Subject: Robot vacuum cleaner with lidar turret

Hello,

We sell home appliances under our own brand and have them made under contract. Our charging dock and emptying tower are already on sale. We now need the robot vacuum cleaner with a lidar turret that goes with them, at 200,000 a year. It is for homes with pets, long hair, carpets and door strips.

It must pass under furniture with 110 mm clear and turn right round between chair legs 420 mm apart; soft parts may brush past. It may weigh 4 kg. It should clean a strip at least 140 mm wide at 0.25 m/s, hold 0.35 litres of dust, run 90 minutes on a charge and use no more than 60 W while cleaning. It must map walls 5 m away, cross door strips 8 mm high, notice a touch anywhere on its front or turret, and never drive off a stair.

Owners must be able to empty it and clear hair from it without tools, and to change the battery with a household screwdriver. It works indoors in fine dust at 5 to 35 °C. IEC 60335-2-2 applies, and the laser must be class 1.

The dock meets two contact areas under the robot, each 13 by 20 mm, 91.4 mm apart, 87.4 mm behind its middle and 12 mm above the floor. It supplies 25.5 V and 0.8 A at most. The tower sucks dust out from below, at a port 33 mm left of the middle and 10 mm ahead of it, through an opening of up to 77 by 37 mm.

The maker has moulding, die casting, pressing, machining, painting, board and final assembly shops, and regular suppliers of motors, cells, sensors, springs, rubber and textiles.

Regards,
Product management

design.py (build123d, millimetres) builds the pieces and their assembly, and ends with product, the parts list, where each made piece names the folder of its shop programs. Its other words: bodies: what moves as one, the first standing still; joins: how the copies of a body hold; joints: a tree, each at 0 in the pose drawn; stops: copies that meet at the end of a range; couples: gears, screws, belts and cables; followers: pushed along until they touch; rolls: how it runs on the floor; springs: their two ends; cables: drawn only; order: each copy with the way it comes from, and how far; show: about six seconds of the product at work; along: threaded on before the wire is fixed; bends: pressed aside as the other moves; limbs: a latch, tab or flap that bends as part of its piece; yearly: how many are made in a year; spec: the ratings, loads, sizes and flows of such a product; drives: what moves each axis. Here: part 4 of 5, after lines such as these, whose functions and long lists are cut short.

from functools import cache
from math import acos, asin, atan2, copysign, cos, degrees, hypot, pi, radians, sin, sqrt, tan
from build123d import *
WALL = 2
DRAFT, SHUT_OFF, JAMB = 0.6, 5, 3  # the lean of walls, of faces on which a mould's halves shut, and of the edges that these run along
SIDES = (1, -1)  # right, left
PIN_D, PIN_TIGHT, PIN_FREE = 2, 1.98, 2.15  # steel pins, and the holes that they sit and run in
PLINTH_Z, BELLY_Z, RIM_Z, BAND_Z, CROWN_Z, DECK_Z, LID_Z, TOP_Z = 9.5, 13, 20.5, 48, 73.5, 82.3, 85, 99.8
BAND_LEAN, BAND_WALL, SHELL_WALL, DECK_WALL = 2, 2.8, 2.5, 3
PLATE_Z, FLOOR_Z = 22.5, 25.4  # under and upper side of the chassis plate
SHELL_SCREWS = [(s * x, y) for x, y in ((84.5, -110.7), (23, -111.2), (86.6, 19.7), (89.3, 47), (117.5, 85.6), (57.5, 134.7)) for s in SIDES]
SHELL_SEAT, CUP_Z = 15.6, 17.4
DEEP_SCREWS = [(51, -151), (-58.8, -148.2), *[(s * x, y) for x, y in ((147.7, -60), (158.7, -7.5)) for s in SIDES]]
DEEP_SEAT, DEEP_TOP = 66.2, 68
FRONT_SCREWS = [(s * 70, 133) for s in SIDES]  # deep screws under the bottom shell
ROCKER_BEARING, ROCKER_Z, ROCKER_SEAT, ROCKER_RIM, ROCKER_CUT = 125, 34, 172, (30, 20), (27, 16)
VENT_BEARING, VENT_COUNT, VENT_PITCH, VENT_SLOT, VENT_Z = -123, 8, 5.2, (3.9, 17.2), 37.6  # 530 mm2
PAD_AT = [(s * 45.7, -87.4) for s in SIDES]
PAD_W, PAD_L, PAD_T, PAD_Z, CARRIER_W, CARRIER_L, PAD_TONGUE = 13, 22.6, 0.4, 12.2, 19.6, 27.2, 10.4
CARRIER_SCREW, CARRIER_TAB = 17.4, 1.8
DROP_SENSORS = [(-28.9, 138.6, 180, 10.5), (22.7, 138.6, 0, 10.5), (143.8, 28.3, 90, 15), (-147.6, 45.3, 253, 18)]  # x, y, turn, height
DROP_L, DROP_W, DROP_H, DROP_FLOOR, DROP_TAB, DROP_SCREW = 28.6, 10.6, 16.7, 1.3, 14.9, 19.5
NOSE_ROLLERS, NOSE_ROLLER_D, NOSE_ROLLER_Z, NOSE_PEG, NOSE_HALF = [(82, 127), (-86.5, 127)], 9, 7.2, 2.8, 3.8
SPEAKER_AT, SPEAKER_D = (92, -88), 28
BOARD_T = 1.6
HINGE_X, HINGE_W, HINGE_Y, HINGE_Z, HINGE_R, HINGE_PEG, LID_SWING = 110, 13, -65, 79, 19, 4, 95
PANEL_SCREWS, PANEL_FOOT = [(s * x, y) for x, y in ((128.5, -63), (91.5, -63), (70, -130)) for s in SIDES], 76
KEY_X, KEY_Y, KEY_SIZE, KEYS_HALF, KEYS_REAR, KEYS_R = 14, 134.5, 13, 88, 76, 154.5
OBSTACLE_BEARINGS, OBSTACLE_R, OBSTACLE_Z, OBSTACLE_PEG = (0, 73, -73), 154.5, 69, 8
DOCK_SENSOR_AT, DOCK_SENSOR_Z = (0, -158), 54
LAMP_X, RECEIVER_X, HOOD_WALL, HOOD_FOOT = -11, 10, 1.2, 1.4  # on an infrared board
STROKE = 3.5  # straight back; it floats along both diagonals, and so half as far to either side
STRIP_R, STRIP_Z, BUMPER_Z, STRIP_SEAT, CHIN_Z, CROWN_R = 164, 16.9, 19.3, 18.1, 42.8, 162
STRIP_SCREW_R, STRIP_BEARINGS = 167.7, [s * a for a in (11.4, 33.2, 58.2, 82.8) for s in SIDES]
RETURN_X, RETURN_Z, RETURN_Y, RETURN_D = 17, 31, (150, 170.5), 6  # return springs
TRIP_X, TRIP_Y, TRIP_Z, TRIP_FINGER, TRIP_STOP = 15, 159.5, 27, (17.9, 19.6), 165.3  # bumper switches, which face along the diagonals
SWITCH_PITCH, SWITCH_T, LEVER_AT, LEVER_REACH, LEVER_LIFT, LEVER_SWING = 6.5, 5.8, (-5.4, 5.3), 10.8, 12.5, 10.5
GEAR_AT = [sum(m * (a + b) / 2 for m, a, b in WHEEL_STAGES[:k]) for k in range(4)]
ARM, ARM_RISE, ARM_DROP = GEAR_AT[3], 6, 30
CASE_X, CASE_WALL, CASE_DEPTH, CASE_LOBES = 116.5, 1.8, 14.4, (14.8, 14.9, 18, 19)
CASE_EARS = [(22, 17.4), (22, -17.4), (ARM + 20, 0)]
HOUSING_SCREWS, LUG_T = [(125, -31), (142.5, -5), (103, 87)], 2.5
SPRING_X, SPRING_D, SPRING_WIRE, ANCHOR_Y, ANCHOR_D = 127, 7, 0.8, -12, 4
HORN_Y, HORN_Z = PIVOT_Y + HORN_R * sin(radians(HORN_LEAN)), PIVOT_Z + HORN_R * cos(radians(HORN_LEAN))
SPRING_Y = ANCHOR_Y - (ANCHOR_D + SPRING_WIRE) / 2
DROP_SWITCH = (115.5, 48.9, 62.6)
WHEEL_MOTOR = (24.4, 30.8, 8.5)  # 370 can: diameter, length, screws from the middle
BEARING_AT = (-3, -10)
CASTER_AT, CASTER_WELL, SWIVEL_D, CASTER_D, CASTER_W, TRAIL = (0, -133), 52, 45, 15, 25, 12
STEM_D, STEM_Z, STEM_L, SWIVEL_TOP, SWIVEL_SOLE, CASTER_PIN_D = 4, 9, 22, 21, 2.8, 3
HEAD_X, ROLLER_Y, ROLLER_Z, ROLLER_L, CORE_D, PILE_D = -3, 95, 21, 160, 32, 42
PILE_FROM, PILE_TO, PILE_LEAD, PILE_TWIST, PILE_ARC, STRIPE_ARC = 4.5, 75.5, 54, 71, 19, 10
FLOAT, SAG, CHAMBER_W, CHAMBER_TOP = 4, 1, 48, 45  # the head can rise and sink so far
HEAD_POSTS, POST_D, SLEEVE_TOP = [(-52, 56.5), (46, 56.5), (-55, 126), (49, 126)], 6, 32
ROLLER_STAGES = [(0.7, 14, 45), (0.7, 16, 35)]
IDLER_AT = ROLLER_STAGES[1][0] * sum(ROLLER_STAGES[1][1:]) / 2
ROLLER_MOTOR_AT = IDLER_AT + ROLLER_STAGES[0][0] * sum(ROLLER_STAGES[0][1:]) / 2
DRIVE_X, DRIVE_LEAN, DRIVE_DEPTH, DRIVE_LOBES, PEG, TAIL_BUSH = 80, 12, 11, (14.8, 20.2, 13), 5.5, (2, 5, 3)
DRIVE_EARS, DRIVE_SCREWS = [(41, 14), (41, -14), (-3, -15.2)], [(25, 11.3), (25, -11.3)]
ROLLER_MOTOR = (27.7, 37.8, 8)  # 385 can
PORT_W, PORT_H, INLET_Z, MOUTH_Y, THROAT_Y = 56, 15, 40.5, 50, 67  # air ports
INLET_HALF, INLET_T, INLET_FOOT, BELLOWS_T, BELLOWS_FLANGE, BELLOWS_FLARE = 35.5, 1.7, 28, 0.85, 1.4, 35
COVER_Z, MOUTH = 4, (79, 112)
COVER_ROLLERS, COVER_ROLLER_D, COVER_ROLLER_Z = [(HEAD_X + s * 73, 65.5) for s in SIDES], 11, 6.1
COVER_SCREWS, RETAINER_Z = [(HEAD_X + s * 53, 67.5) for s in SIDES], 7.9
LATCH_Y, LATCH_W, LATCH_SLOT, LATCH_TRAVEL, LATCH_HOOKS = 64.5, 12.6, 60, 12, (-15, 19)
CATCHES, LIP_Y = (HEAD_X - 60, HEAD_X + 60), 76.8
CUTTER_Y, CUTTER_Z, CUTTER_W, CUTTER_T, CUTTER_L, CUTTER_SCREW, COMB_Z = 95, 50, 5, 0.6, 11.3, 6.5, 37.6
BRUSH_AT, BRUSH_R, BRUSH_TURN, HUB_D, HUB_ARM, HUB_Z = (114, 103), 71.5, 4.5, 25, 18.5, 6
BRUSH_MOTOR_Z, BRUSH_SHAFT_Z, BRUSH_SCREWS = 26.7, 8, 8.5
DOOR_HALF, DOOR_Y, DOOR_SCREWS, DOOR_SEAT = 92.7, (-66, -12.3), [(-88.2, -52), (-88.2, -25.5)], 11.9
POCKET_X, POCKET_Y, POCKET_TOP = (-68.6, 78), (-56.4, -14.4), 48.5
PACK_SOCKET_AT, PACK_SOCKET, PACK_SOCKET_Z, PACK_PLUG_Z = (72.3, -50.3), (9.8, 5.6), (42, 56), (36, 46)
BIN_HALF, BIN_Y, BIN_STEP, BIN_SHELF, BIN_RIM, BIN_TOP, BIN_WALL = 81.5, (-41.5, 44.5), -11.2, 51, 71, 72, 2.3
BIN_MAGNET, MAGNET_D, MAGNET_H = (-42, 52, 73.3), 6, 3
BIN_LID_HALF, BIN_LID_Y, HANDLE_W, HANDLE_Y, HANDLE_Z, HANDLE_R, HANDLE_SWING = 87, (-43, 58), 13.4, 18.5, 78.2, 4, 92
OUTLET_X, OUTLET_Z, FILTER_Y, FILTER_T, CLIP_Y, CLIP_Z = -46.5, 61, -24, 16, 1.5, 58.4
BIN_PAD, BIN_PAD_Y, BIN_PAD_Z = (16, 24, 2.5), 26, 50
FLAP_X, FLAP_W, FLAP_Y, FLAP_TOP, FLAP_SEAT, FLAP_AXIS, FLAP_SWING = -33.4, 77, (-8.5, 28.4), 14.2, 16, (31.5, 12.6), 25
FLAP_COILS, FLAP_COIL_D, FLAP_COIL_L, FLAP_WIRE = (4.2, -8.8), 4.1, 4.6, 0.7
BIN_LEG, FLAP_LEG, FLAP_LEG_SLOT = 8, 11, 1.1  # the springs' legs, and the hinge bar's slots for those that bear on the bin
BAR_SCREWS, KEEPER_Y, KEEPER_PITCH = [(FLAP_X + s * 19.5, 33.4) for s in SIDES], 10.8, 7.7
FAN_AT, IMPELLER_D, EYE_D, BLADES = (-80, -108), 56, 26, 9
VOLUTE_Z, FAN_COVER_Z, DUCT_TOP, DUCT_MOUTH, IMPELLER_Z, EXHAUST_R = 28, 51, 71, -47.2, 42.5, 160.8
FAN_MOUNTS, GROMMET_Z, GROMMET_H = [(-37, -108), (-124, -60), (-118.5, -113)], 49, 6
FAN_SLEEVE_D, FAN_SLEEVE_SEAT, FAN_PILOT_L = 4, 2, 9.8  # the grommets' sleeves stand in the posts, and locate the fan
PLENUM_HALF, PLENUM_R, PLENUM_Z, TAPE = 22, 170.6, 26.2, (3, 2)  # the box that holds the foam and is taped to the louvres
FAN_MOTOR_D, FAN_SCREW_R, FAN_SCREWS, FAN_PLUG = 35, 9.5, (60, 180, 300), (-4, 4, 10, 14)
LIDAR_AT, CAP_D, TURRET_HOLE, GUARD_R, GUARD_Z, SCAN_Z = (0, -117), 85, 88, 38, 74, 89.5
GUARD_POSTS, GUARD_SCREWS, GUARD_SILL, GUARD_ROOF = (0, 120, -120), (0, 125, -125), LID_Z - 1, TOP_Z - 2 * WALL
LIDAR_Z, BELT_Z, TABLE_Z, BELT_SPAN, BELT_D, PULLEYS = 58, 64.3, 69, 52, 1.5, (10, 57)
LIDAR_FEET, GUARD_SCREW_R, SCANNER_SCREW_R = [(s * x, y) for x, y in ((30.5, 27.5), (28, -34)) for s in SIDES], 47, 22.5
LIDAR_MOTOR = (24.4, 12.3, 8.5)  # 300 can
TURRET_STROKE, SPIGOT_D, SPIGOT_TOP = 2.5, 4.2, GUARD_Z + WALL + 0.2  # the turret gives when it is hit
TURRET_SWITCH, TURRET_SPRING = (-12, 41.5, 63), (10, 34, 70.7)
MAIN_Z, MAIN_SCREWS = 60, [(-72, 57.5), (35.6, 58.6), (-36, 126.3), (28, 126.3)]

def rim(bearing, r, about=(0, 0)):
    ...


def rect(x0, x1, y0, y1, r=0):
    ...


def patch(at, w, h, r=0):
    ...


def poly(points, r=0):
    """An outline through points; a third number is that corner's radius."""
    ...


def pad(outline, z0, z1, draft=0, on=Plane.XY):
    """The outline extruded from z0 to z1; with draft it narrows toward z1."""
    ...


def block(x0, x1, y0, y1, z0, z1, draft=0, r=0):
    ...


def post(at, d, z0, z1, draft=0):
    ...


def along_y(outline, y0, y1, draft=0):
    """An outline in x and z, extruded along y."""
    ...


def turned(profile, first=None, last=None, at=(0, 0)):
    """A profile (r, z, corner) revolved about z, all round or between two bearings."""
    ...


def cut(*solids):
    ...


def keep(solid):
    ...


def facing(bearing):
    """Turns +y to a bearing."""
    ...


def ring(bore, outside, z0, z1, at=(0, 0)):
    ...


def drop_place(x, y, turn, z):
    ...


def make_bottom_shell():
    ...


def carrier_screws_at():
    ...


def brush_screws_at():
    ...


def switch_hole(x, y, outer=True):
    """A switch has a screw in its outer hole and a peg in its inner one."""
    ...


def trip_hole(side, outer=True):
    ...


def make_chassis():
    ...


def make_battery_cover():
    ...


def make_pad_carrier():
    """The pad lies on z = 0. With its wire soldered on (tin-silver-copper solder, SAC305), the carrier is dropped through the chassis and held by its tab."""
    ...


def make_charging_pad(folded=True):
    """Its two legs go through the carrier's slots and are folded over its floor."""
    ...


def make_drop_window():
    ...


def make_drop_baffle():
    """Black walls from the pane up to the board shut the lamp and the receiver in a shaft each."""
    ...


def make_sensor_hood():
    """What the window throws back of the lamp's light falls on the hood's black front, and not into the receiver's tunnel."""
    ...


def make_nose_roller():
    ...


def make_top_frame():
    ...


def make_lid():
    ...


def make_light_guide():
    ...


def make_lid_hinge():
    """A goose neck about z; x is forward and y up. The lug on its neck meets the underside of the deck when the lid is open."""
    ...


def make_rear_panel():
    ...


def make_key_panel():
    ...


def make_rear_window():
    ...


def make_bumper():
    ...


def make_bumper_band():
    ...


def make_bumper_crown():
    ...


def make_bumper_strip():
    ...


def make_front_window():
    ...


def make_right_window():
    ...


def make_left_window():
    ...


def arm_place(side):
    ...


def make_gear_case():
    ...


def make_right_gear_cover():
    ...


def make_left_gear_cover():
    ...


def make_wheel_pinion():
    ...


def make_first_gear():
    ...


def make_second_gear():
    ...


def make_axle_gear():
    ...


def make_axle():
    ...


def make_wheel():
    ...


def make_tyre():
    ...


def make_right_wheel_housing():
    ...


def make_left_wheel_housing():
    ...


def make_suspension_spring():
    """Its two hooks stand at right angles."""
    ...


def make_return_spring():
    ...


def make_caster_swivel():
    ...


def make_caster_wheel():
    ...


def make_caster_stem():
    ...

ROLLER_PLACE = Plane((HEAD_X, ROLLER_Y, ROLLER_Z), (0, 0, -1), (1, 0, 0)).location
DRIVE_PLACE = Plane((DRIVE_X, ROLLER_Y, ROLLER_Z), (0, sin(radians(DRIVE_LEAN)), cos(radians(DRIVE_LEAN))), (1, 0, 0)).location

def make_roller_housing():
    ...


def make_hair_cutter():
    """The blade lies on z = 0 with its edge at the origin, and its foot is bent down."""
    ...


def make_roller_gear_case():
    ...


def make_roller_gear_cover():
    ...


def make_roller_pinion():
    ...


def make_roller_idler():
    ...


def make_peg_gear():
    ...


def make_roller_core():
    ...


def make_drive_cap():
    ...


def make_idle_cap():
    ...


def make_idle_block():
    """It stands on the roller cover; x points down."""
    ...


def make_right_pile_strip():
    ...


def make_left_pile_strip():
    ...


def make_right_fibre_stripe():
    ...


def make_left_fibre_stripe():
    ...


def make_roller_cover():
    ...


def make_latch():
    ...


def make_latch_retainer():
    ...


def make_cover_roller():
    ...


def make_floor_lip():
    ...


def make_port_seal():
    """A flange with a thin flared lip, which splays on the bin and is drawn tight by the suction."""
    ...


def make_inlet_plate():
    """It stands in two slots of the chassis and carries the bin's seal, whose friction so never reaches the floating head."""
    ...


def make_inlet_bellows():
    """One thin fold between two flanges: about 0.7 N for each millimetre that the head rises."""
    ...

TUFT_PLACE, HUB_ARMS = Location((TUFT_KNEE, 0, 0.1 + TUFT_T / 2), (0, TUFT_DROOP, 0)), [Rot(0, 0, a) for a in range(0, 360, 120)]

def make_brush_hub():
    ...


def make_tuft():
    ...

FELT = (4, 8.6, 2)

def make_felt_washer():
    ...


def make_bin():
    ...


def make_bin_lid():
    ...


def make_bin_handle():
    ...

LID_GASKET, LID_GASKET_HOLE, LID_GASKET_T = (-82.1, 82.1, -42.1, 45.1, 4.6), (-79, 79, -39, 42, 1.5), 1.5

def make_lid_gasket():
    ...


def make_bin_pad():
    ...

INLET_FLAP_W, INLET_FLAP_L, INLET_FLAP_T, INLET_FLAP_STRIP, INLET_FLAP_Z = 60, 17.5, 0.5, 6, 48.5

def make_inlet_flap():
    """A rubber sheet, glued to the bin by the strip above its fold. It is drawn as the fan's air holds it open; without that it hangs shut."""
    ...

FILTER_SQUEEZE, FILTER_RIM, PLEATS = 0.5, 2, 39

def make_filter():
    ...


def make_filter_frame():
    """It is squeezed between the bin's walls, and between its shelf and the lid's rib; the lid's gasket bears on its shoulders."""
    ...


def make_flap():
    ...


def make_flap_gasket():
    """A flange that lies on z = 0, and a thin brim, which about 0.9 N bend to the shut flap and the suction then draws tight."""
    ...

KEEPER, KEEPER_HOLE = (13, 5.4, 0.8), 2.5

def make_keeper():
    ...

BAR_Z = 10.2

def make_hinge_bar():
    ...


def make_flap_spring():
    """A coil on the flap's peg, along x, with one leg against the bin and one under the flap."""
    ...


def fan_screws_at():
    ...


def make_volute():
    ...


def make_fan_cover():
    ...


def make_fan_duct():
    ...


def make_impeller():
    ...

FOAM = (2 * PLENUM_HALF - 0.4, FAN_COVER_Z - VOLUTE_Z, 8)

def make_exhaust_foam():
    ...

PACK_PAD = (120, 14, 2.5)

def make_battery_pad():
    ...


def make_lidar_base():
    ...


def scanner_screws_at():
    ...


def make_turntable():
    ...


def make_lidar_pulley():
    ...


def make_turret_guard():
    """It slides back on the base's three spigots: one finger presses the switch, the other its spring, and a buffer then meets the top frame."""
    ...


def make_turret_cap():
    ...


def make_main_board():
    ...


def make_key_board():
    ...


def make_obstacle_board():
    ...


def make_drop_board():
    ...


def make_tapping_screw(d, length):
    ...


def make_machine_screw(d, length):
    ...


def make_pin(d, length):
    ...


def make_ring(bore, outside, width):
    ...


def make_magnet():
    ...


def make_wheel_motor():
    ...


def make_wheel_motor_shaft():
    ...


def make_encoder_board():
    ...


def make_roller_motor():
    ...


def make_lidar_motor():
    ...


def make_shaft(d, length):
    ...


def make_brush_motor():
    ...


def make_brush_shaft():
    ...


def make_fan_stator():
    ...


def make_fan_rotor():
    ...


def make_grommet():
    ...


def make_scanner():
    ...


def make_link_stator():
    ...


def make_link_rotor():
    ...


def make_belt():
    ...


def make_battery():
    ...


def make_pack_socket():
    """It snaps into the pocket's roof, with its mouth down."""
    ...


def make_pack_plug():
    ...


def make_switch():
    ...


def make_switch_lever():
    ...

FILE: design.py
def make_rocker_frame():
    """Its rim lies on y = 0 and faces +y."""
    with BuildPart() as frame:
        add([along_y(patch((0, 0), *ROCKER_RIM, 2), 0, 1.1), along_y(patch((0, 0), ROCKER_CUT[0] - 0.1, ROCKER_CUT[1] - 0.1), 0, -14)])
        add([block(x - 0.4, x + 0.4, -21, -14, -2.4, 2.4) for x in (-5, 5)])
        add([block(s * 13.3, s * 14, -5.2, -SHELL_WALL - 0.05, -3, 3) for s in SIDES])  # catches
        cut(along_y(patch((0, 0), 24.6, 14.2, 1), 2, -7))
        cut(post((0, -1.5), 2.1, -7.7, 7.7))
    return frame.part


def make_rocker():
    with BuildPart() as rocker:
        add([pad(poly([(-11.8, -3), (-11.8, 2.6), (0, 1.2), (11.8, 1.2), (11.8, -3)]), -6.9, 6.9), post((0, -1.5), 2, -7.6, 7.6)])
    return rocker.part


def make_vent_tape():
    """It runs round the plenum's rim, and the skirt squeezes it."""
    width, thickness = TAPE
    inside = (-PLENUM_HALF + 0.3, PLENUM_HALF - 0.3, VOLUTE_Z + 0.6, FAN_COVER_Z - 0.6)
    with BuildPart() as tape:
        add(ring(2 * PLENUM_R - 0.4, 2 * (PLENUM_R + thickness - 0.2), 0, 60))
        keep(along_y(rect(*[v + s * width for v, s in zip(inside, (-1, 1, -1, 1))]) - rect(*inside), 150, 190))
    return tape.part


def make_speaker():
    with BuildPart() as speaker:
        add(turned([(0, 1.6), (5, 1.2), (12, 0.7), (12, 0), (SPEAKER_D / 2, 0), (SPEAKER_D / 2, 2), (11, 2.6), (6.75, 2.6), (6.75, 5), (0, 5)]))
    return speaker.part


# Places
def down(at, z):
    """For a screw that is driven from above, or a piece that stands upright."""
    return Location((*at[:2], z))


def up(at, z):
    """For a screw that is driven from below."""
    return Location((*at[:2], z), (180, 0, 0))


def across(x, y, z, side=1):
    """Lays z along x."""
    return Location((x, y, z), (0, side * 90, 0))


def forward(x, y, z):
    """Lays z along y."""
    return Location((x, y, z), (-90, 0, 0))


def on_arms(x=0, z=0):
    return [arm_place(s) * Pos(x, 0, z) for s in SIDES]


def bin_pad_place(side):
    """On the well's side wall, which leans like the bin's."""
    return Location((side * (BIN_HALF + 2 + (BIN_PAD_Z - FLOOR_Z) * tan(radians(DRAFT))), BIN_PAD_Y, BIN_PAD_Z), (0, side * (DRAFT - 90), 0))


def inlet_flap_place():
    """Over the inlet, on the inside of the bin's front wall, which leans."""
    lean = (INLET_FLAP_Z - PLINTH_Z - BIN_WALL) * tan(radians(DRAFT))
    return Location((HEAD_X, BIN_Y[1] - BIN_WALL + lean, INLET_FLAP_Z), (-DRAFT, 0, 0))


def encoder_place(side):
    """Its plug points up."""
    return arm_place(side) * Location((0, 0, -WHEEL_MOTOR[1]), (0, 0, -side * 90))


def switch_places():
    """Bumper right and left, wheel right and left, and turret; one of each pair lies on its back."""
    lie = lambda x, y, z, back: Location((x, y, z + back * SWITCH_T), (0, back * 180, 0))
    return [*[facing(s * 45) * lie(-s * TRIP_X, TRIP_Y, TRIP_Z, s > 0) for s in SIDES], *[lie(s * DROP_SWITCH[0], *DROP_SWITCH[1:], s < 0) for s in SIDES],
            down(LIDAR_AT, 0) * lie(*TURRET_SWITCH, False)]


def switch_screw_places():
    x, y, z = DROP_SWITCH
    return [*[down(trip_hole(s), TRIP_Z + SWITCH_T) for s in SIDES], *[down(switch_hole(s * x, y), z + SWITCH_T) for s in SIDES],
            down(LIDAR_AT, 0) * down(switch_hole(*TURRET_SWITCH[:2]), TURRET_SWITCH[2] + SWITCH_T)]


def obstacle_places():
    """Three hang from the top frame, and the one that sees the dock stands on the chassis."""
    return [down(rim(a, OBSTACLE_R), OBSTACLE_Z) * facing(a) * Rot(0, 180, 0) for a in OBSTACLE_BEARINGS] + [down(DOCK_SENSOR_AT, DOCK_SENSOR_Z) * facing(180)]


ROCKER_PLACE = facing(ROCKER_BEARING) * Pos(0, ROCKER_SEAT, ROCKER_Z)
BRUSH_PLACE, LIDAR_PLACE = Location((*BRUSH_AT, 0), (0, 0, BRUSH_TURN)), down(LIDAR_AT, 0)
LIDAR_MOTOR_AT = (LIDAR_AT[0] + BELT_SPAN, LIDAR_AT[1])
KEY_PLACE = Location((0, KEY_Y, DECK_Z - WALL), (0, 180, 0))
WASHER_T, PILE_GAP, CASTER_PIN, COVER_PIN = 0.8, (PILE_ARC + STRIPE_ARC) / 2, 32, 20

if __name__ == "__main__":
    screw, long_screw, switch_screw = make_tapping_screw(2.9, 9.5), make_tapping_screw(2.9, 16), make_tapping_screw(2, 10)
    small_screw, long_small_screw = (make_tapping_screw(2.2, length) for length in (6.5, 9.5))
    motor_screw, small_motor_screw = make_machine_screw(2.5, 5), make_machine_screw(2, 5)
    washer, small_washer, grommet, port_seal, tuft = make_ring(3.2, 9, WASHER_T), make_ring(2.7, 6, 0.5), make_grommet(), make_port_seal(), make_tuft()
    pad_carrier, charging_pad, nose_roller, cover_roller = make_pad_carrier(), make_charging_pad(), make_nose_roller(), make_cover_roller()
    drop_window, drop_baffle, drop_board, obstacle_board, sensor_hood = make_drop_window(), make_drop_baffle(), make_drop_board(), make_obstacle_board(), make_sensor_hood()
    switch, switch_lever, lid_hinge = make_switch(), make_switch_lever(), make_lid_hinge()
    gear_case, wheel_pinion, first_gear, second_gear, axle_gear = make_gear_case(), make_wheel_pinion(), make_first_gear(), make_second_gear(), make_axle_gear()
    axle, wheel, tyre, wheel_motor, wheel_motor_shaft = make_axle(), make_wheel(), make_tyre(), make_wheel_motor(), make_wheel_motor_shaft()
    encoder_board, magnet, gear_pin = make_encoder_board(), make_ring(2, 9, 3), make_pin(PIN_D, 16)
    inner_ring, outer_ring, spacer = make_ring(6, 8.2, 5), make_ring(8.6, 13, 5), make_ring(6.1, 8, BEARING_AT[0] - BEARING_AT[1] - 5)
    suspension_spring, return_spring, flap_spring = make_suspension_spring(), make_return_spring(), make_flap_spring()
    right_pile, left_pile, right_stripe, left_stripe = make_right_pile_strip(), make_left_pile_strip(), make_right_fibre_stripe(), make_left_fibre_stripe()
    cover_pin, handle_pin, bin_pad, sleeve = make_pin(PIN_D, COVER_PIN), make_pin(PIN_D, 18), make_bin_pad(), make_ring(3.1, FAN_SLEEVE_D, GROMMET_H + FAN_SLEEVE_SEAT)

    assembly = Compound(children=[
        Location() * make_chassis(),  # Chassis-1
        Location() * make_bottom_shell(),  # Bottom shell-1
        *[up(at, SHELL_SEAT) * screw for at in SHELL_SCREWS],  # Shell screw
        *[up(at, DEEP_SEAT) * screw for at in DEEP_SCREWS],  # Deep screw
        *[down(at, PAD_Z + PAD_T) * pad_carrier for at in PAD_AT],  # Pad carrier
        *[down(at, PAD_Z) * charging_pad for at in PAD_AT],  # Charging pad
        *[down(at, FLOOR_Z + CARRIER_TAB) * screw for at in carrier_screws_at()],  # Carrier screw
        *[across(*at, NOSE_ROLLER_Z) * nose_roller for at in NOSE_ROLLERS],  # Nose roller
        ROCKER_PLACE * make_rocker_frame(),  # Power switch-1
        ROCKER_PLACE * make_rocker(),  # Power switch rocker-1
        down(SPEAKER_AT, FLOOR_Z) * make_speaker(),  # Speaker-1
        down((0, sum(POCKET_Y) / 2), PLINTH_Z + WALL) * make_battery(),  # Battery-1
        down((0, sum(POCKET_Y) / 2), POCKET_TOP - PACK_PAD[2]) * make_battery_pad(),  # Battery pad-1
        down(PACK_SOCKET_AT, 0) * make_pack_socket(),  # Battery socket-1
        down(PACK_SOCKET_AT, 0) * make_pack_plug(),  # Battery plug-1
        Location() * make_battery_cover(),  # Battery cover-1
        *[up(at, DOOR_SEAT) * screw for at in DOOR_SCREWS],  # Battery cover screw

        Location() * make_top_frame(),  # Top frame-1
        *[up(at, DEEP_SEAT) * screw for at in FRONT_SCREWS],  # Deck screw
        Location() * make_rear_window(),  # Rear window-1
        Location() * make_rear_panel(),  # Rear panel-1
        *[up(at, PANEL_FOOT - 1.8) * small_screw for at in PANEL_SCREWS],  # Panel screw
        Location() * make_key_panel(),  # Key panel-1
        Location() * make_lid(),  # Lid-1
        Location() * make_light_guide(),  # Light guide-1
        *[Plane.YZ.shift_origin((0, HINGE_Y, HINGE_Z)).offset(s * HINGE_X).location * lid_hinge for s in SIDES],  # Lid hinge

        Location() * make_bumper(),  # Bumper-1
        Location() * make_bumper_band(),  # Bumper band-1
        Location() * make_bumper_crown(),  # Bumper crown-1
        Location() * make_bumper_strip(),  # Bumper strip-1
        *[up(rim(a, STRIP_SCREW_R), STRIP_SEAT) * small_screw for a in STRIP_BEARINGS],  # Strip screw
        Location() * make_front_window(),  # Front window-1
        Location() * make_right_window(),  # Right window-1
        Location() * make_left_window(),  # Left window-1
        *[place * return_spring for place in (*[forward(s * RETURN_X, RETURN_Y[0], RETURN_Z) for s in SIDES], LIDAR_PLACE * forward(*TURRET_SPRING))],  # Return spring
        *[place * switch for place in switch_places()],  # Microswitch
        *[place * switch_lever for place in switch_places()],  # Microswitch lever
        *[place * switch_screw for place in switch_screw_places()],  # Switch screw

        down((0, 0), MAIN_Z) * make_main_board(),  # Main board-1
        *[down(at, MAIN_Z + BOARD_T) * screw for at in MAIN_SCREWS],  # Main board screw
        KEY_PLACE * make_key_board(),  # Key board-1
        *[place * obstacle_board for place in obstacle_places()],  # Infrared board
        *[place * Pos(0, 0, BOARD_T) * sensor_hood for place in obstacle_places()],  # Sensor hood
        *[place * Pos(0, 0, BOARD_T + HOOD_FOOT) * screw for place in obstacle_places()],  # Infrared board screw
        *[drop_place(*sensor) * drop_window for sensor in DROP_SENSORS],  # Drop sensor window
        *[drop_place(*sensor) * drop_baffle for sensor in DROP_SENSORS],  # Drop sensor baffle
        *[drop_place(*sensor) * Pos(0, 0, DROP_H) * drop_board for sensor in DROP_SENSORS],  # Drop sensor board
        *[drop_place(*sensor) * Pos(DROP_SCREW, 0, DROP_H + BOARD_T) * long_small_screw for sensor in DROP_SENSORS],  # Drop sensor screw

        Location() * make_right_wheel_housing(),  # Right wheel housing-1
        Location() * make_left_wheel_housing(),  # Left wheel housing-1
        *[down((s * x, y), FLOOR_Z + LUG_T) * screw for s in SIDES for x, y in HOUSING_SCREWS],  # Housing screw
        *[forward(s * SPRING_X, SPRING_Y, HORN_Z) * suspension_spring for s in SIDES],  # Suspension spring
        *[place * gear_case for place in on_arms()],  # Gear case
        arm_place(1) * make_right_gear_cover(),  # Right gear cover-1
        arm_place(-1) * make_left_gear_cover(),  # Left gear cover-1
        *[place * down(at, CASE_DEPTH + WALL - 0.8) * small_screw for place in on_arms() for at in CASE_EARS],  # Gear cover screw
        *[place * wheel_motor for place in on_arms()],  # Wheel motor
        *[place * wheel_motor_shaft for place in on_arms()],  # Wheel motor shaft
        *[place * Pos(0, s * WHEEL_MOTOR[2]) * motor_screw for place in on_arms(z=CASE_WALL) for s in SIDES],  # Wheel motor screw
        *[encoder_place(s) * encoder_board for s in SIDES],  # Encoder
        *[place * magnet for place in on_arms(z=-WHEEL_MOTOR[1] - 5.6)],  # Encoder magnet

        *[place * wheel_pinion for place in on_arms()],  # Wheel pinion
        *[place * Pos(x, 0) * gear_pin for place in on_arms(z=0.7) for x in GEAR_AT[1:3]],  # Gear pin
        *[place * first_gear for place in on_arms(GEAR_AT[1])],  # First gear
        *[place * second_gear for place in on_arms(GEAR_AT[2])],  # Second gear
        *[place * axle_gear for place in on_arms(ARM)],  # Axle gear
        *[place * axle for place in on_arms(ARM)],  # Axle
        *[place * Pos(0, 0, z) * inner_ring for place in on_arms(ARM) for z in BEARING_AT],  # Axle bearing inner ring
        *[place * Pos(0, 0, z) * outer_ring for place in on_arms(ARM) for z in BEARING_AT],  # Axle bearing outer ring
        *[place * spacer for place in on_arms(ARM, BEARING_AT[1] + 5)],  # Axle spacer
        *[place * wheel for place in on_arms(ARM)],  # Wheel
        *[place * tyre for place in on_arms(ARM)],  # Tyre

        down(CASTER_AT, 0) * make_caster_swivel(),  # Caster swivel-1
        down(CASTER_AT, STEM_Z - 0.15) * make_caster_stem(),  # Caster stem-1
        across(0, CASTER_AT[1] + TRAIL, CASTER_D / 2) * make_caster_wheel(),  # Caster wheel-1
        across(-CASTER_PIN / 2, CASTER_AT[1] + TRAIL, CASTER_D / 2) * make_pin(CASTER_PIN_D, CASTER_PIN),  # Caster pin-1

        Location() * make_roller_housing(),  # Roller housing-1
        *[down(at, SLEEVE_TOP + FLOAT) * washer for at in HEAD_POSTS],  # Post washer
        *[down(at, SLEEVE_TOP + FLOAT + WASHER_T) * screw for at in HEAD_POSTS],  # Post screw
        Location((HEAD_X, MOUTH_Y + INLET_T, INLET_Z), (90, 0, 0)) * make_inlet_plate(),  # Inlet plate-1
        forward(HEAD_X, MOUTH_Y + INLET_T, INLET_Z) * make_inlet_bellows(),  # Inlet bellows-1
        Location((HEAD_X, MOUTH_Y, INLET_Z), (90, 0, 0)) * port_seal,  # Port seal-1
        Location((HEAD_X, CUTTER_Y + CUTTER_T / 2, CUTTER_Z - CUTTER_L), (90, 0, 0)) * make_hair_cutter(),  # Hair cutter-1
        down((HEAD_X, CUTTER_Y + CUTTER_SCREW), CUTTER_Z + CUTTER_T) * small_screw,  # Cutter screw-1
        DRIVE_PLACE * make_roller_gear_case(),  # Roller gear case-1
        *[DRIVE_PLACE * down(at, WALL) * small_screw for at in DRIVE_SCREWS],  # Roller case screw
        DRIVE_PLACE * make_roller_gear_cover(),  # Roller gear cover-1
        *[DRIVE_PLACE * down(at, DRIVE_DEPTH + 1.6) * small_screw for at in DRIVE_EARS],  # Roller gear cover screw
        DRIVE_PLACE * Pos(ROLLER_MOTOR_AT, 0) * make_roller_motor(),  # Roller motor-1
        DRIVE_PLACE * Pos(ROLLER_MOTOR_AT, 0) * make_shaft(2.3, 10.6),  # Roller motor shaft-1
        *[DRIVE_PLACE * Pos(ROLLER_MOTOR_AT, s * ROLLER_MOTOR[2], WALL) * motor_screw for s in SIDES],  # Roller motor screw
        DRIVE_PLACE * Pos(ROLLER_MOTOR_AT, 0) * make_roller_pinion(),  # Roller pinion-1
        DRIVE_PLACE * Pos(IDLER_AT, 0) * make_pin(PIN_D, 12),  # Idler pin-1
        DRIVE_PLACE * Pos(IDLER_AT, 0) * make_roller_idler(),  # Roller idler-1
        DRIVE_PLACE * make_peg_gear(),  # Peg gear-1
        DRIVE_PLACE * Pos(0, 0, -WALL) * gear_pin,  # Peg pin-1
        DRIVE_PLACE * Pos(0, 0, -WALL) * make_ring(8, 12, 4),  # Drive bush-1
        DRIVE_PLACE * Pos(0, 0, DRIVE_DEPTH) * make_ring(*TAIL_BUSH),  # Tail bush-1
        ROLLER_PLACE * make_roller_core(),  # Roller core-1
        ROLLER_PLACE * Pos(0, 0, ROLLER_L / 2) * make_drive_cap(),  # Drive cap-1
        ROLLER_PLACE * up((0, 0), -ROLLER_L / 2) * make_idle_cap(),  # Idle cap-1
        ROLLER_PLACE * Pos(0, 0, -ROLLER_L / 2 - 4.4) * make_pin(4, 12),  # Roller pin-1
        ROLLER_PLACE * Pos(0, 0, -ROLLER_L / 2 - 4) * make_idle_block(),  # Idle block-1
        ROLLER_PLACE * Pos(0, 0, -ROLLER_L / 2 - 4) * make_ring(4, 8, 4),  # Idle bush-1
        *[ROLLER_PLACE * Rot(0, 0, a + s * PILE_GAP) * right_pile for a in (0, 180) for s in SIDES],  # Right pile strip
        *[ROLLER_PLACE * Rot(0, 0, a + s * PILE_GAP) * left_pile for a in (0, 180) for s in SIDES],  # Left pile strip
        *[ROLLER_PLACE * Rot(0, 0, a) * right_stripe for a in (0, 180)],  # Right fibre stripe
        *[ROLLER_PLACE * Rot(0, 0, a) * left_stripe for a in (0, 180)],  # Left fibre stripe
        Location() * make_roller_cover(),  # Roller cover-1
        Location() * make_latch(),  # Latch-1
        Location() * make_latch_retainer(),  # Latch retainer-1
        *[up(at, COVER_Z + WALL + 0.3) * screw for at in COVER_SCREWS],  # Retainer screw
        *[across(*at, COVER_ROLLER_Z) * cover_roller for at in COVER_ROLLERS],  # Cover roller
        *[across(x - COVER_PIN / 2, y, COVER_ROLLER_Z) * cover_pin for x, y in COVER_ROLLERS],  # Cover roller pin
        down((HEAD_X, LIP_Y), COVER_Z + 0.8) * make_floor_lip(),  # Floor lip-1

        down(BRUSH_AT, BRUSH_MOTOR_Z) * facing(degrees(atan2(*BRUSH_AT))) * make_brush_motor(),  # Side brush gear motor-1
        *[up(at, BRUSH_MOTOR_Z - WALL) * make_machine_screw(3, 6) for at in brush_screws_at()],  # Brush motor screw
        BRUSH_PLACE * make_brush_shaft(),  # Side brush shaft-1
        down(BRUSH_AT, PLATE_Z - FELT[2]) * make_felt_washer(),  # Felt washer-1
        BRUSH_PLACE * make_brush_hub(),  # Side brush hub-1
        *[BRUSH_PLACE * arm * tuft for arm in HUB_ARMS],  # Tuft
        up(BRUSH_AT, BRUSH_SHAFT_Z - WALL) * make_machine_screw(2, 6),  # Hub screw-1

        Location() * make_bin(),  # Bin-1
        Location() * make_bin_lid(),  # Bin lid-1
        down((0, 0), BIN_TOP - LID_GASKET_T) * make_lid_gasket(),  # Lid gasket-1
        down(BIN_MAGNET, BIN_MAGNET[2]) * make_magnet(),  # Bin magnet-1
        *[bin_pad_place(s) * bin_pad for s in SIDES],  # Bin pad
        Location() * make_bin_handle(),  # Bin handle-1
        *[across(s * 68.3, HANDLE_Y, HANDLE_Z, s) * handle_pin for s in SIDES],  # Handle pin
        down((0, FILTER_Y), BIN_SHELF + BIN_WALL - FILTER_SQUEEZE) * make_filter(),  # Filter-1
        down((0, FILTER_Y), BIN_SHELF + BIN_WALL - FILTER_SQUEEZE) * make_filter_frame(),  # Filter frame-1
        Location() * make_flap(),  # Flap-1
        down((FLAP_X, KEEPER_Y), FLAP_AXIS[1] - 1.4 - KEEPER[2]) * make_keeper(),  # Keeper-1
        down((FLAP_X, 0), FLAP_SEAT) * make_flap_gasket(),  # Flap gasket-1
        inlet_flap_place() * make_inlet_flap(),  # Inlet flap-1
        *[Location((FLAP_X + x, *FLAP_AXIS)) * flap_spring for x in FLAP_COILS],  # Flap spring
        Location() * make_hinge_bar(),  # Hinge bar-1
        *[up(at, BAR_Z + 1.9) * long_small_screw for at in BAR_SCREWS],  # Hinge bar screw

        Location() * make_volute(),  # Volute-1
        Location() * make_fan_cover(),  # Fan cover-1
        Location() * make_fan_duct(),  # Fan duct-1
        forward(OUTLET_X, DUCT_MOUTH, OUTLET_Z) * port_seal,  # Port seal-2
        down(FAN_AT, VOLUTE_Z + WALL) * make_fan_stator(),  # Fan motor stator-1
        down(FAN_AT, VOLUTE_Z + WALL) * make_fan_rotor(),  # Fan motor rotor-1
        *[up(at, VOLUTE_Z) * small_motor_screw for at in fan_screws_at()],  # Fan motor screw
        down(FAN_AT, IMPELLER_Z) * make_impeller(),  # Impeller-1
        *[down(at, GROMMET_Z) * grommet for at in FAN_MOUNTS],  # Grommet
        *[down(at, GROMMET_Z - FAN_SLEEVE_SEAT) * sleeve for at in FAN_MOUNTS],  # Grommet sleeve
        *[down(at, GROMMET_Z + GROMMET_H) * washer for at in FAN_MOUNTS],  # Fan washer
        *[down(at, GROMMET_Z + GROMMET_H + WASHER_T) * long_screw for at in FAN_MOUNTS],  # Fan screw
        facing(VENT_BEARING) * forward(0, EXHAUST_R, VOLUTE_Z + FOAM[1] / 2) * make_exhaust_foam(),  # Exhaust foam-1
        facing(VENT_BEARING) * make_vent_tape(),  # Vent tape-1

        LIDAR_PLACE * make_lidar_base(),  # Lidar base-1
        *[LIDAR_PLACE * down(at, LIDAR_Z + WALL) * screw for at in LIDAR_FEET],  # Lidar screw
        down(LIDAR_AT, LIDAR_Z + WALL + 1) * make_ring(20, 23.8, 7),  # Lidar bearing inner ring-1
        down(LIDAR_AT, LIDAR_Z + WALL + 1) * make_ring(24.3, 32, 7),  # Lidar bearing outer ring-1
        LIDAR_PLACE * make_turntable(),  # Turntable-1
        LIDAR_PLACE * make_scanner(),  # Lidar scanner-1
        *[LIDAR_PLACE * down(at, TABLE_Z + WALL + 1.5) * small_screw for at in scanner_screws_at()],  # Scanner screw
        LIDAR_PLACE * make_link_stator(),  # Rotary link stator-1
        LIDAR_PLACE * make_link_rotor(),  # Rotary link rotor-1
        down(LIDAR_MOTOR_AT, LIDAR_Z) * make_lidar_motor(),  # Lidar motor-1
        down(LIDAR_MOTOR_AT, LIDAR_Z) * make_shaft(2, 9),  # Lidar motor shaft-1
        *[down(LIDAR_MOTOR_AT, LIDAR_Z + WALL) * Pos(0, s * LIDAR_MOTOR[2]) * small_motor_screw for s in SIDES],  # Lidar motor screw
        down(LIDAR_MOTOR_AT, 0) * make_lidar_pulley(),  # Lidar pulley-1
        down(LIDAR_AT, BELT_Z) * make_belt(),  # Lidar belt-1
        LIDAR_PLACE * make_turret_guard(),  # Turret guard-1
        *[down(rim(a, GUARD_SCREW_R, LIDAR_AT), SPIGOT_TOP) * small_washer for a in GUARD_SCREWS],  # Guard washer
        *[down(rim(a, GUARD_SCREW_R, LIDAR_AT), SPIGOT_TOP + 0.5) * small_screw for a in GUARD_SCREWS],  # Guard screw
        LIDAR_PLACE * make_turret_cap(),  # Turret cap-1
    ])


def made(name, material, finish, **more):
    return {name: {"folder": name.lower().replace(" ", "_"), "material": material, "finish": finish, **more}}


def bought(names, what, **more):
    return {name: {"bought": what, **more} for name in names.split(", ")}


def copies(name, *numbers):
    return [f"{name}-{number}" for number in numbers or (1,)]


def one(names, number=1):
    return [f"{name}-{number}" for name in names.split(", ")]


def tapped(d, pitch, spots, z0, z1):
    return [{"male": False, "d": d, "pitch": pitch, "from": [*at, z0], "to": [*at, z1]} for at in spots]


def point(place, x=0, y=0, z=0):
    return [round(v, 3) for v in (place * Pos(x, y, z)).position]


def way(place, x=0, y=0, z=1):
    return [round(v, 5) for v in (place * Pos(x, y, z)).position - place.position]


def hinge(name, on, at, axis, **more):
    return {"name": name, "type": "hinge", "on": on, "moves": name, "at": list(at), "axis": list(axis), **more}


def slide(name, on, at, axis, travel, **more):
    return {"name": name, "type": "slide", "on": on, "moves": name, "at": list(at), "axis": list(axis), "range": travel, **more}


def put(names, side, travel, **more):
    return {"put": [names] if isinstance(names, str) else names, "from": list(side), "travel": travel, **more}


def group(name, first, *steps):
    return {"group": name, "steps": [{"put": [first] if isinstance(first, str) else first}, *steps]}


WHITE, GREY, BLACK, DARK = "#f2f2f5 plastic", "#8f9092 plastic", "#1b1b1e plastic", "#0d0d10 plastic"
MID_GREY, NATURAL, STEEL = "#77787b plastic", "#ece9e0 plastic", "zinc steel"
POM, NYLON = "acetal (POM)", "PA6-GF30"
UP, DOWN, RIGHT, LEFT, FRONT, REAR = (0, 0, 1), (0, 0, -1), (1, 0, 0), (-1, 0, 0), (0, 1, 0), (0, -1, 0)
HANDS = [("right", 1, 1), ("left", -1, 2)]  # name, side, copy
LEVERS = ["right bumper switch", "left bumper switch", "right wheel switch", "left wheel switch", "turret switch"]
PILE = [*copies("Right pile strip", 1, 2, 3, 4), *copies("Left pile strip", 1, 2, 3, 4)]
STRIPES = [*copies("Right fibre stripe", 1, 2), *copies("Left fibre stripe", 1, 2)]
motor_holes = lambda size, d, pitch: tapped(d, pitch, [(0, s * size[2]) for s in SIDES], 0, -4)

pieces = {
    **made("Chassis", "PC-ABS V0", BLACK), **made("Bottom shell", "PC-ABS", WHITE), **made("Battery cover", "ABS V0", BLACK),
    **made("Pad carrier", "PBT-GF30", "#3a3a3d plastic"), **made("Charging pad", "brass C260", "nickel", set=True), **made("Nose roller", POM, BLACK),
    **made("Battery pad", "foam", "black foam"), **made("Top frame", "PC-ABS", GREY), **made("Rear window", "PC", DARK),
    **made("Rear panel", "PC", WHITE), **made("Key panel", "ABS", GREY), **made("Lid", "PC", WHITE),
    **made("Light guide", "PC", "clear"), **made("Lid hinge", "PC", WHITE),
    **made("Bumper", "ABS", WHITE), **made("Bumper band", "ABS", GREY), **made("Bumper crown", "ABS", GREY), **made("Bumper strip", "ABS", WHITE),
    **made("Front window", "PC", DARK), **made("Right window", "PC", DARK), **made("Left window", "PC", DARK),
    **made("Return spring", "stainless steel 304", "stainless steel"), **made("Suspension spring", "spring steel", "blackened steel"),
    **made("Main board", "FR4", "green"), **made("Key board", "FR4", "green"), **made("Infrared board", "FR4", "black"),
    **made("Drop sensor board", "FR4", "green"), **made("Drop sensor window", "PC", "#2c2c30 plastic"),
    **made("Drop sensor baffle", "ABS", BLACK), **made("Sensor hood", "ABS", BLACK),  # filled with carbon black, which stops infrared light
    **made("Right wheel housing", NYLON, BLACK), **made("Left wheel housing", NYLON, BLACK), **made("Gear case", NYLON, BLACK),
    **made("Right gear cover", NYLON, BLACK), **made("Left gear cover", NYLON, BLACK),
    **made("Wheel pinion", POM, NATURAL), **made("First gear", "PA6", NATURAL), **made("Second gear", POM, NATURAL), **made("Axle gear", "PA6", NATURAL),
    **made("Axle", "cold-heading steel C10C", STEEL), **made("Wheel", NYLON, BLACK), **made("Tyre", "TPE", "#2b2b2e rubber"),
    **made("Caster swivel", POM, BLACK), **made("Caster stem", "cold-heading steel C10C", "blackened steel"), **made("Caster wheel", "PA6", "#333336 plastic"),
    **made("Roller housing", "PC", BLACK), **made("Port seal", "rubber EPDM", "black rubber", flexible=True), **made("Hair cutter", "stainless steel 420", "stainless steel"),
    **made("Inlet plate", "ABS", BLACK), **made("Inlet bellows", "rubber EPDM", "black rubber", flexible=True),
    **made("Roller gear case", NYLON, BLACK), **made("Roller gear cover", NYLON, BLACK),
    **made("Roller pinion", POM, NATURAL), **made("Roller idler", "PA6", NATURAL), **made("Peg gear", POM, NATURAL),
    **made("Roller core", "ABS", BLACK), **made("Drive cap", "ABS", BLACK), **made("Idle cap", "ABS", BLACK), **made("Idle block", "ABS", MID_GREY),
    **made("Roller cover", "ABS", MID_GREY), **made("Latch", POM, "#3f9ccb plastic"), **made("Latch retainer", "ABS", MID_GREY),
    **made("Cover roller", POM, "#333336 plastic"), **made("Floor lip", "rubber EPDM", "#606164 rubber"),
    **made("Felt washer", "felt", "grey felt"), **made("Side brush hub", "PA6", BLACK),
    **made("Bin", "PC", BLACK), **made("Bin lid", "PC", BLACK), **made("Bin handle", "ABS", BLACK), **made("Flap", "ABS", "#5d6469 plastic"),
    **made("Keeper", "stainless steel 430", "stainless steel"), **made("Flap gasket", "rubber EPDM", "black rubber", flexible=True), **made("Hinge bar", "ABS", BLACK),
    **made("Inlet flap", "rubber EPDM", "black rubber", flexible=True),
    **made("Lid gasket", "foam", "black foam"), **made("Bin pad", "foam", "black foam"),
    **made("Volute", "PC", BLACK), **made("Fan cover", "PC", BLACK), **made("Fan duct", "PC", BLACK), **made("Impeller", NYLON, BLACK),
    **made("Exhaust foam", "foam", "dark grey foam"),
    **made("Lidar base", "PBT-GF30", BLACK), **made("Turntable", "PBT-GF30", BLACK), **made("Lidar pulley", POM, BLACK),
    **made("Turret guard", "ABS", BLACK), **made("Turret cap", "ABS", "#c4c5c7 paint"),

    **bought("Shell screw, Deep screw, Battery cover screw, Deck screw, Main board screw, Infrared board screw, Housing screw, Post screw, Lidar screw, Retainer screw, Carrier screw",
             "TAPPING 2.9x9.5", finish="blackened steel"),
    **bought("Fan screw", "TAPPING 2.9x16"), **bought("Switch screw", "TAPPING 2x10"), **bought("Hinge bar screw", "TAPPING 2.2x9.5 A2", finish="stainless steel"),
    **bought("Panel screw, Strip screw, Gear cover screw, Cutter screw, Roller case screw, Roller gear cover screw, Scanner screw, Guard screw",
             "TAPPING 2.2x6.5", finish="blackened steel"),
    **bought("Drop sensor screw", "TAPPING 2.2x9.5"), **bought("Wheel motor screw, Roller motor screw", "ISO7045 M2.5x5 with locking patch"),
    **bought("Fan motor screw, Lidar motor screw", "ISO7045 M2x5 with locking patch"), **bought("Brush motor screw", "ISO7045 M3x6 with locking patch"),
    **bought("Hub screw", "ISO7045 M2x6 with locking patch", finish="blackened steel"),
    **bought("Post washer, Fan washer", "large or penny washer ISO7093 M3, 9 x 0.8, zinc steel", material="mild steel", finish=STEEL, grams=0.35),
    **bought("Guard washer", "ISO7089 M2.5"), **bought("Bin magnet", f"MAGNET {MAGNET_D}x{MAGNET_H}"),
    **bought("Gear pin", "ISO2338 2x16"), **bought("Idler pin", "ISO2338 2x12"), **bought("Cover roller pin", f"ISO2338 2x{COVER_PIN}"),  # all shut in at both ends
    **bought("Peg pin", "half-length grooved pin ISO 8745, 2 x 16, stainless", material="stainless steel 304", finish="stainless steel", grams=0.4),
    **bought("Handle pin", "half-length grooved pin ISO 8745, 2 x 18, stainless", material="stainless steel 304", finish="stainless steel", grams=0.45),
    **bought("Roller pin", "half-length grooved pin ISO 8745, 4 x 12, stainless", material="stainless steel 304", finish="stainless steel", grams=1.2),
    **bought("Caster pin", f"pin 3 x {CASTER_PIN} with one knurled end, stainless", material="stainless steel 304", finish="stainless steel", grams=1.8),
    **bought("Axle bearing inner ring, Axle bearing outer ring", "BEARING 686"), **bought("Lidar bearing inner ring, Lidar bearing outer ring", "BEARING 6804"),
    **bought("Drive bush", "sintered bronze bush 8 x 12 x 4", material="sintered bronze", finish="bronze", grams=1.7),
    **bought("Tail bush", "sintered bronze bush 2 x 5 x 3", material="sintered bronze", finish="bronze", grams=0.35),
    **bought("Axle spacer", "steel spacer sleeve 6.1 x 8 x 2", material="mild steel", finish=STEEL, grams=0.33),
    **bought("Idle bush", "sintered bronze bush 4 x 8 x 4", material="sintered bronze", finish="bronze", grams=1),
    **bought("Grommet", "rubber grommet for a 6 mm hole, 6 x 4, 2 mm panel", material="rubber", finish="black rubber", grams=0.3),
    **bought("Grommet sleeve", "steel spacer sleeve 3.1 x 4 x 8", material="mild steel", finish=STEEL, grams=0.32),
    **bought("Flap spring", f"torsion spring, wire 0.7, 4.1 across, 6 coils, legs {BIN_LEG} and {FLAP_LEG}, stainless, wound up 35 degrees", material="stainless steel 304", finish="stainless steel", grams=0.23, flexible=True),
    **bought("Lidar belt", "round drive belt 1.5 mm, endless, 210 long", material="polyurethane", finish="black rubber", grams=0.45, flexible=True),
    **bought("Right pile strip, Left pile strip", "woven nylon pile ribbon, 5 wide, 5 high", material="felt", finish="#1fb5b5 fabric", grams=1),
    **bought("Right fibre stripe, Left fibre stripe", "woven antistatic silver fibre ribbon, 3 wide, 5 high", material="felt", finish="#8d979b fabric", grams=0.6),
    **bought("Tuft", "tuft of nylon bristles 0.2, 65 long", material="PA6", finish="#8b8884 plastic", grams=0.5, flexible=True),
    **bought("Vent tape", "self-adhesive closed-cell sealing tape 3 x 2, 145 long", material="foam", finish="black foam", grams=0.12),
    **bought("Filter", FILTER_NAME := "washable pleated filter in a foam frame, 161 x 20 x 16", material="felt", finish="white fabric", grams=11),
    **bought("Filter frame", FILTER_NAME, material="foam", finish="black foam", grams=3),
    **bought("Battery", "lithium-ion battery pack 21.9 V 2.6 Ah, six 18650 cells, with protection board and thermistor", finish="#3a66b0 plastic", grams=340),
    **bought("Battery socket", "keyed snap-in panel socket, 3 ways, 3 mm pitch, 8.5 A", material="PA6", finish=NATURAL, grams=0.8),
    **bought("Battery plug", "keyed friction-lock plug, 3 ways, 3 mm pitch, 8.5 A", material="PA6", finish=NATURAL, grams=0.4),
    **bought("Speaker", "voice loudspeaker 28 mm, 8 ohm, 1 W", material="mild steel", finish=STEEL, grams=6),
    **bought("Power switch", "rectangular rocker switch 30 x 20, 1-pole, 10 A", material="PA6", finish=WHITE, grams=5),
    **bought("Power switch rocker", "rectangular rocker switch 30 x 20, 1-pole, 10 A", material="PA6", finish=WHITE, grams=1.5),
    **bought("Microswitch", "lever microswitch 12.8 x 6.5 x 5.8, 3 A, solder pins COM, NO, NC from the hinge", material="pbt", finish=BLACK, grams=0.5),
    **bought("Microswitch lever", "lever microswitch 12.8 x 6.5 x 5.8, 3 A, solder pins COM, NO, NC from the hinge", material="stainless steel 301", finish="stainless steel", grams=0.1),
    **bought("Wheel motor", WHEEL_MOTOR_NAME := "brushed DC motor 370, 24 V 8 W, 6000 rpm, with knurled shaft, suppression capacitor and Hall encoder", material="mild steel", finish=STEEL, grams=51,
             threads=motor_holes(WHEEL_MOTOR, 2.5, 0.45)),
    **bought("Wheel motor shaft", WHEEL_MOTOR_NAME, material="steel", finish="stainless steel", grams=1.1),
    **bought("Encoder", WHEEL_MOTOR_NAME, material="FR4", finish="green", grams=1.5), **bought("Encoder magnet", WHEEL_MOTOR_NAME, material="ferrite", finish=BLACK, grams=0.8),
    **bought("Roller motor", ROLLER_MOTOR_NAME := "brushed DC motor 385, 24 V 15 W, 9000 rpm, with knurled shaft and suppression capacitor", material="mild steel", finish=STEEL, grams=74,
             threads=motor_holes(ROLLER_MOTOR, 2.5, 0.45)),
    **bought("Roller motor shaft", ROLLER_MOTOR_NAME, material="steel", finish="stainless steel", grams=0.45),
    **bought("Side brush gear motor", BRUSH_MOTOR_NAME := "spur gear motor 25 mm, 24 V 2 W, 35:1, 180 rpm, 0.04 N m, with suppression capacitor", material="mild steel", finish=STEEL, grams=75,
             threads=tapped(3, 0.5, [(s * BRUSH_SCREWS, 0) for s in SIDES], 0, 5)),
    **bought("Side brush shaft", BRUSH_MOTOR_NAME, material="steel", finish="stainless steel", grams=2.1, threads=tapped(2, 0.4, [(0, 0)], BRUSH_SHAFT_Z, BRUSH_SHAFT_Z + 6)),
    **bought("Fan motor stator", FAN_MOTOR_NAME := "brushless outrunner motor 35 mm with knurled shaft, driver and speed signal, 21.6 V 35 W, 20000 rpm", material="steel", finish=STEEL, grams=40,
             threads=tapped(2, 0.4, [rim(a, FAN_SCREW_R) for a in FAN_SCREWS], 0, 3.5)),
    **bought("Fan motor rotor", FAN_MOTOR_NAME, material="steel", finish=STEEL, grams=22),
    **bought("Lidar motor", LIDAR_MOTOR_NAME := "brushed DC motor 300, 5 V 0.6 W, 4300 rpm, with knurled shaft and suppression capacitor", material="mild steel", finish=STEEL, grams=20,
             threads=motor_holes(LIDAR_MOTOR, 2, 0.4)),
    **bought("Lidar motor shaft", LIDAR_MOTOR_NAME, material="steel", finish="stainless steel", grams=0.3),
    **bought("Lidar scanner", "lidar triangulation head with a fork light barrier for its angle, class 1 laser, 6 m, 5 V 0.8 W", material="PC", finish=DARK, grams=60),
    **bought("Rotary link stator", LINK_NAME := "contactless rotary joint 12.5 mm: pot-core transformer 5 V 1 W and infrared serial link, gap 0.3 to 1", material="ferrite", finish=BLACK, grams=4),
    **bought("Rotary link rotor", LINK_NAME, material="ferrite", finish=BLACK, grams=2),
}

bodies = {
    "frame": ["Chassis-1"],
    "head": [*one("Roller housing, Hair cutter, Cutter screw, Roller gear case, Roller gear cover, Roller motor, Idler pin, Drive bush, Tail bush, Idle block, Idle bush, "
                  "Roller cover, Latch retainer, Floor lip"), *copies("Roller gear cover screw", 1, 2, 3),
             *[name for n in (1, 2) for name in one("Roller case screw, Roller motor screw, Retainer screw, Cover roller pin", n)]],
    "roller": [*one("Roller core, Drive cap, Idle cap, Roller pin, Peg gear, Peg pin"), *PILE, *STRIPES],
    "roller idler": ["Roller idler-1"], "roller rotor": one("Roller motor shaft, Roller pinion"), "latch": ["Latch-1"],
    "side brush": [*one("Side brush shaft, Side brush hub, Hub screw"), *copies("Tuft", 1, 2, 3)],
    "caster swivel": one("Caster swivel, Caster pin"), "caster wheel": ["Caster wheel-1"],
    "lidar": [*one("Turntable, Lidar scanner, Lidar bearing inner ring, Rotary link rotor"), *copies("Scanner screw", 1, 2, 3)],
    "lidar rotor": one("Lidar motor shaft, Lidar pulley"), "fan": one("Fan motor rotor, Impeller"), "turret": one("Turret guard, Turret cap"),
    "bumper": [*one("Bumper, Bumper band, Bumper crown, Bumper strip, Front window, Right window, Left window"), *copies("Strip screw", *range(1, 9))],
    "lid": [*one("Lid, Light guide"), *copies("Lid hinge", 1, 2)],
    "bin": [*one("Bin, Bin lid, Bin magnet, Lid gasket, Filter, Filter frame, Flap gasket, Inlet flap, Hinge bar"), *copies("Flap spring", 1, 2), *copies("Hinge bar screw", 1, 2)],
    "bin handle": ["Bin handle-1", *copies("Handle pin", 1, 2)], "flap": one("Flap, Keeper"), "power switch": ["Power switch rocker-1"],
    **{name: [f"Microswitch lever-{k + 1}"] for k, name in enumerate(LEVERS)},
}

joins = [
    *[[f"Charging pad-{n}", f"Pad carrier-{n}", "stake"] for n in (1, 2)],  # their legs are folded over
    ["Battery plug-1", "Battery socket-1", "press"],  # a friction lock that is plugged by hand
    ["Power switch-1", "Bottom shell-1", "snap"], ["Battery socket-1", "Chassis-1", "snap"], *[[name, "Chassis-1", "glue"] for name in copies("Bin pad", 1, 2)],
    ["Speaker-1", "Chassis-1", "glue"], ["Battery pad-1", "Chassis-1", "glue"], ["Felt washer-1", "Chassis-1", "glue"], ["Caster stem-1", "Chassis-1", "press"],
    ["Rear window-1", "Top frame-1", "glue"], ["Key panel-1", "Top frame-1", "snap"], ["Key board-1", "Key panel-1", "glue"],
    *[[name, "Lid-1", "weld"] for name in ("Light guide-1", *copies("Lid hinge", 1, 2))],
    *[[name, "Bumper band-1", "weld"] for name in one("Bumper, Bumper crown")], *[[name, "Bumper band-1", "glue"] for name in one("Front window, Right window, Left window")],
    ["Caster pin-1", "Caster swivel-1", "press"], *[[name, "Inlet plate-1", "glue"] for name in one("Port seal, Inlet bellows")], ["Port seal-2", "Fan duct-1", "glue"],
    ["Tail bush-1", "Roller gear cover-1", "press"], ["Peg pin-1", "Peg gear-1", "press"],
    ["Drive bush-1", "Roller gear case-1", "press"], ["Idler pin-1", "Roller gear case-1", "press"], ["Roller pinion-1", "Roller motor shaft-1", "press"],
    *[[name, "Roller core-1", "glue"] for name in one("Drive cap, Idle cap") + PILE + STRIPES], ["Roller pin-1", "Idle cap-1", "press"], ["Idle bush-1", "Idle block-1", "press"],
    ["Roller cover-1", "Roller housing-1", "snap"], ["Floor lip-1", "Roller cover-1", "glue"],
    *[[name, "Side brush hub-1", "glue"] for name in copies("Tuft", 1, 2, 3)],
    ["Bin lid-1", "Bin-1", "snap"], *[[name, "Bin lid-1", "glue"] for name in one("Lid gasket, Bin magnet")], ["Flap gasket-1", "Bin-1", "glue"], ["Inlet flap-1", "Bin-1", "glue"], ["Keeper-1", "Flap-1", "glue"],
    *[[f"Handle pin-{n}", "Bin handle-1", "press"] for n in (1, 2)],
    ["Volute-1", "Fan cover-1", "weld"], ["Fan duct-1", "Fan cover-1", "weld"], *[[name, "Volute-1", "glue"] for name in one("Exhaust foam, Vent tape")],
    ["Impeller-1", "Fan motor rotor-1", "press"],
    ["Lidar bearing outer ring-1", "Lidar base-1", "glue"], ["Lidar bearing inner ring-1", "Turntable-1", "glue"], ["Rotary link stator-1", "Lidar base-1", "glue"],
    ["Rotary link rotor-1", "Turntable-1", "glue"], ["Lidar pulley-1", "Lidar motor shaft-1", "press"], ["Turret cap-1", "Turret guard-1", "weld"],
]

joints = [
    slide("head", "frame", (HEAD_X, ROLLER_Y, FLOOR_Z), UP, [-SAG, FLOAT], holds_by="load", lifted=True),  # its weight presses the pile on the floor; it sinks below 0 only off the floor
    hinge("roller", "head", point(ROLLER_PLACE), LEFT),  # the pile sweeps backward, over the floor lip and up into the throat
    hinge("roller idler", "head", point(DRIVE_PLACE, IDLER_AT, 0, 6), LEFT), hinge("roller rotor", "head", point(DRIVE_PLACE, ROLLER_MOTOR_AT), LEFT),
    slide("latch", "head", (HEAD_X, LATCH_Y, COVER_Z + WALL), RIGHT, [-LATCH_TRAVEL, 0], holds_by=one("Latch, Roller cover")),
    hinge("side brush", "frame", (*BRUSH_AT, BRUSH_MOTOR_Z), UP),
    hinge("caster swivel", "frame", (*CASTER_AT, 15), UP), hinge("caster wheel", "caster swivel", (0, CASTER_AT[1] + TRAIL, CASTER_D / 2), LEFT),
    hinge("lidar", "frame", (*LIDAR_AT, BELT_Z), UP), hinge("lidar rotor", "frame", (*LIDAR_MOTOR_AT, LIDAR_Z), UP),
    hinge("fan", "frame", (*FAN_AT, VOLUTE_Z + 6), UP),
    slide("bumper", "frame", (0, 100, RIM_Z), REAR, [0, STROKE]),  # hit at a flank, it also floats sideways, along the diagonal of its pegs' windows
    slide("turret", "frame", (*LIDAR_AT, GUARD_Z), REAR, [0, TURRET_STROKE]),
    hinge("lid", "frame", (0, HINGE_Y, HINGE_Z), RIGHT, range=[0, LID_SWING], holds_by=one("Light guide, Top frame")),
    slide("bin", "frame", (0, 0, 40), UP, [0, 80], comes_out=True, holds_by=one("Bin pad, Bin"), after={"lid": LID_SWING}),
    hinge("bin handle", "bin", (0, HANDLE_Y, HANDLE_Z), RIGHT, range=[0, HANDLE_SWING], after={"lid": LID_SWING}),
    hinge("flap", "bin", (FLAP_X, *FLAP_AXIS), RIGHT, range=[0, FLAP_SWING], lifted=True),  # an emptying tower sucks it open into its port
    hinge("power switch", "frame", point(ROCKER_PLACE, 0, -1.5), UP, range=[0, 7], holds_by=one("Power switch, Power switch rocker")),
    *[hinge(name, "frame", point(place, *LEVER_AT, SWITCH_T / 2), way(place, z=-1), range=[0, LEVER_SWING]) for name, place in zip(LEVERS, switch_places())],
]

couples = [
    {"follows": "roller idler", "drive": "roller", "ratio": -ROLLER_STAGES[1][2] / ROLLER_STAGES[1][1], "between": one("Roller idler, Peg gear")},
    {"follows": "roller rotor", "drive": "roller idler", "ratio": -ROLLER_STAGES[0][2] / ROLLER_STAGES[0][1], "between": one("Roller pinion, Roller idler")},
    {"follows": "lidar rotor", "drive": "lidar", "between": one("Lidar pulley, Turntable"), "belt": "Lidar belt-1"},
]

drives = [
    {"joint": "roller", "by": one("Roller motor, Roller motor shaft"), "rated": 0.055, "peak": 0.15, "speed": 6600},
    {"joint": "side brush", "by": one("Side brush gear motor, Side brush shaft"), "rated": 0.03, "peak": 0.08, "speed": 960},
    {"joint": "lidar", "by": one("Lidar motor, Lidar motor shaft"), "rated": 0.003, "peak": 0.01, "speed": 3600},
    {"joint": "fan", "by": one("Fan motor stator, Fan motor rotor"), "rated": 0.015, "peak": 0.03, "speed": 120000},
]
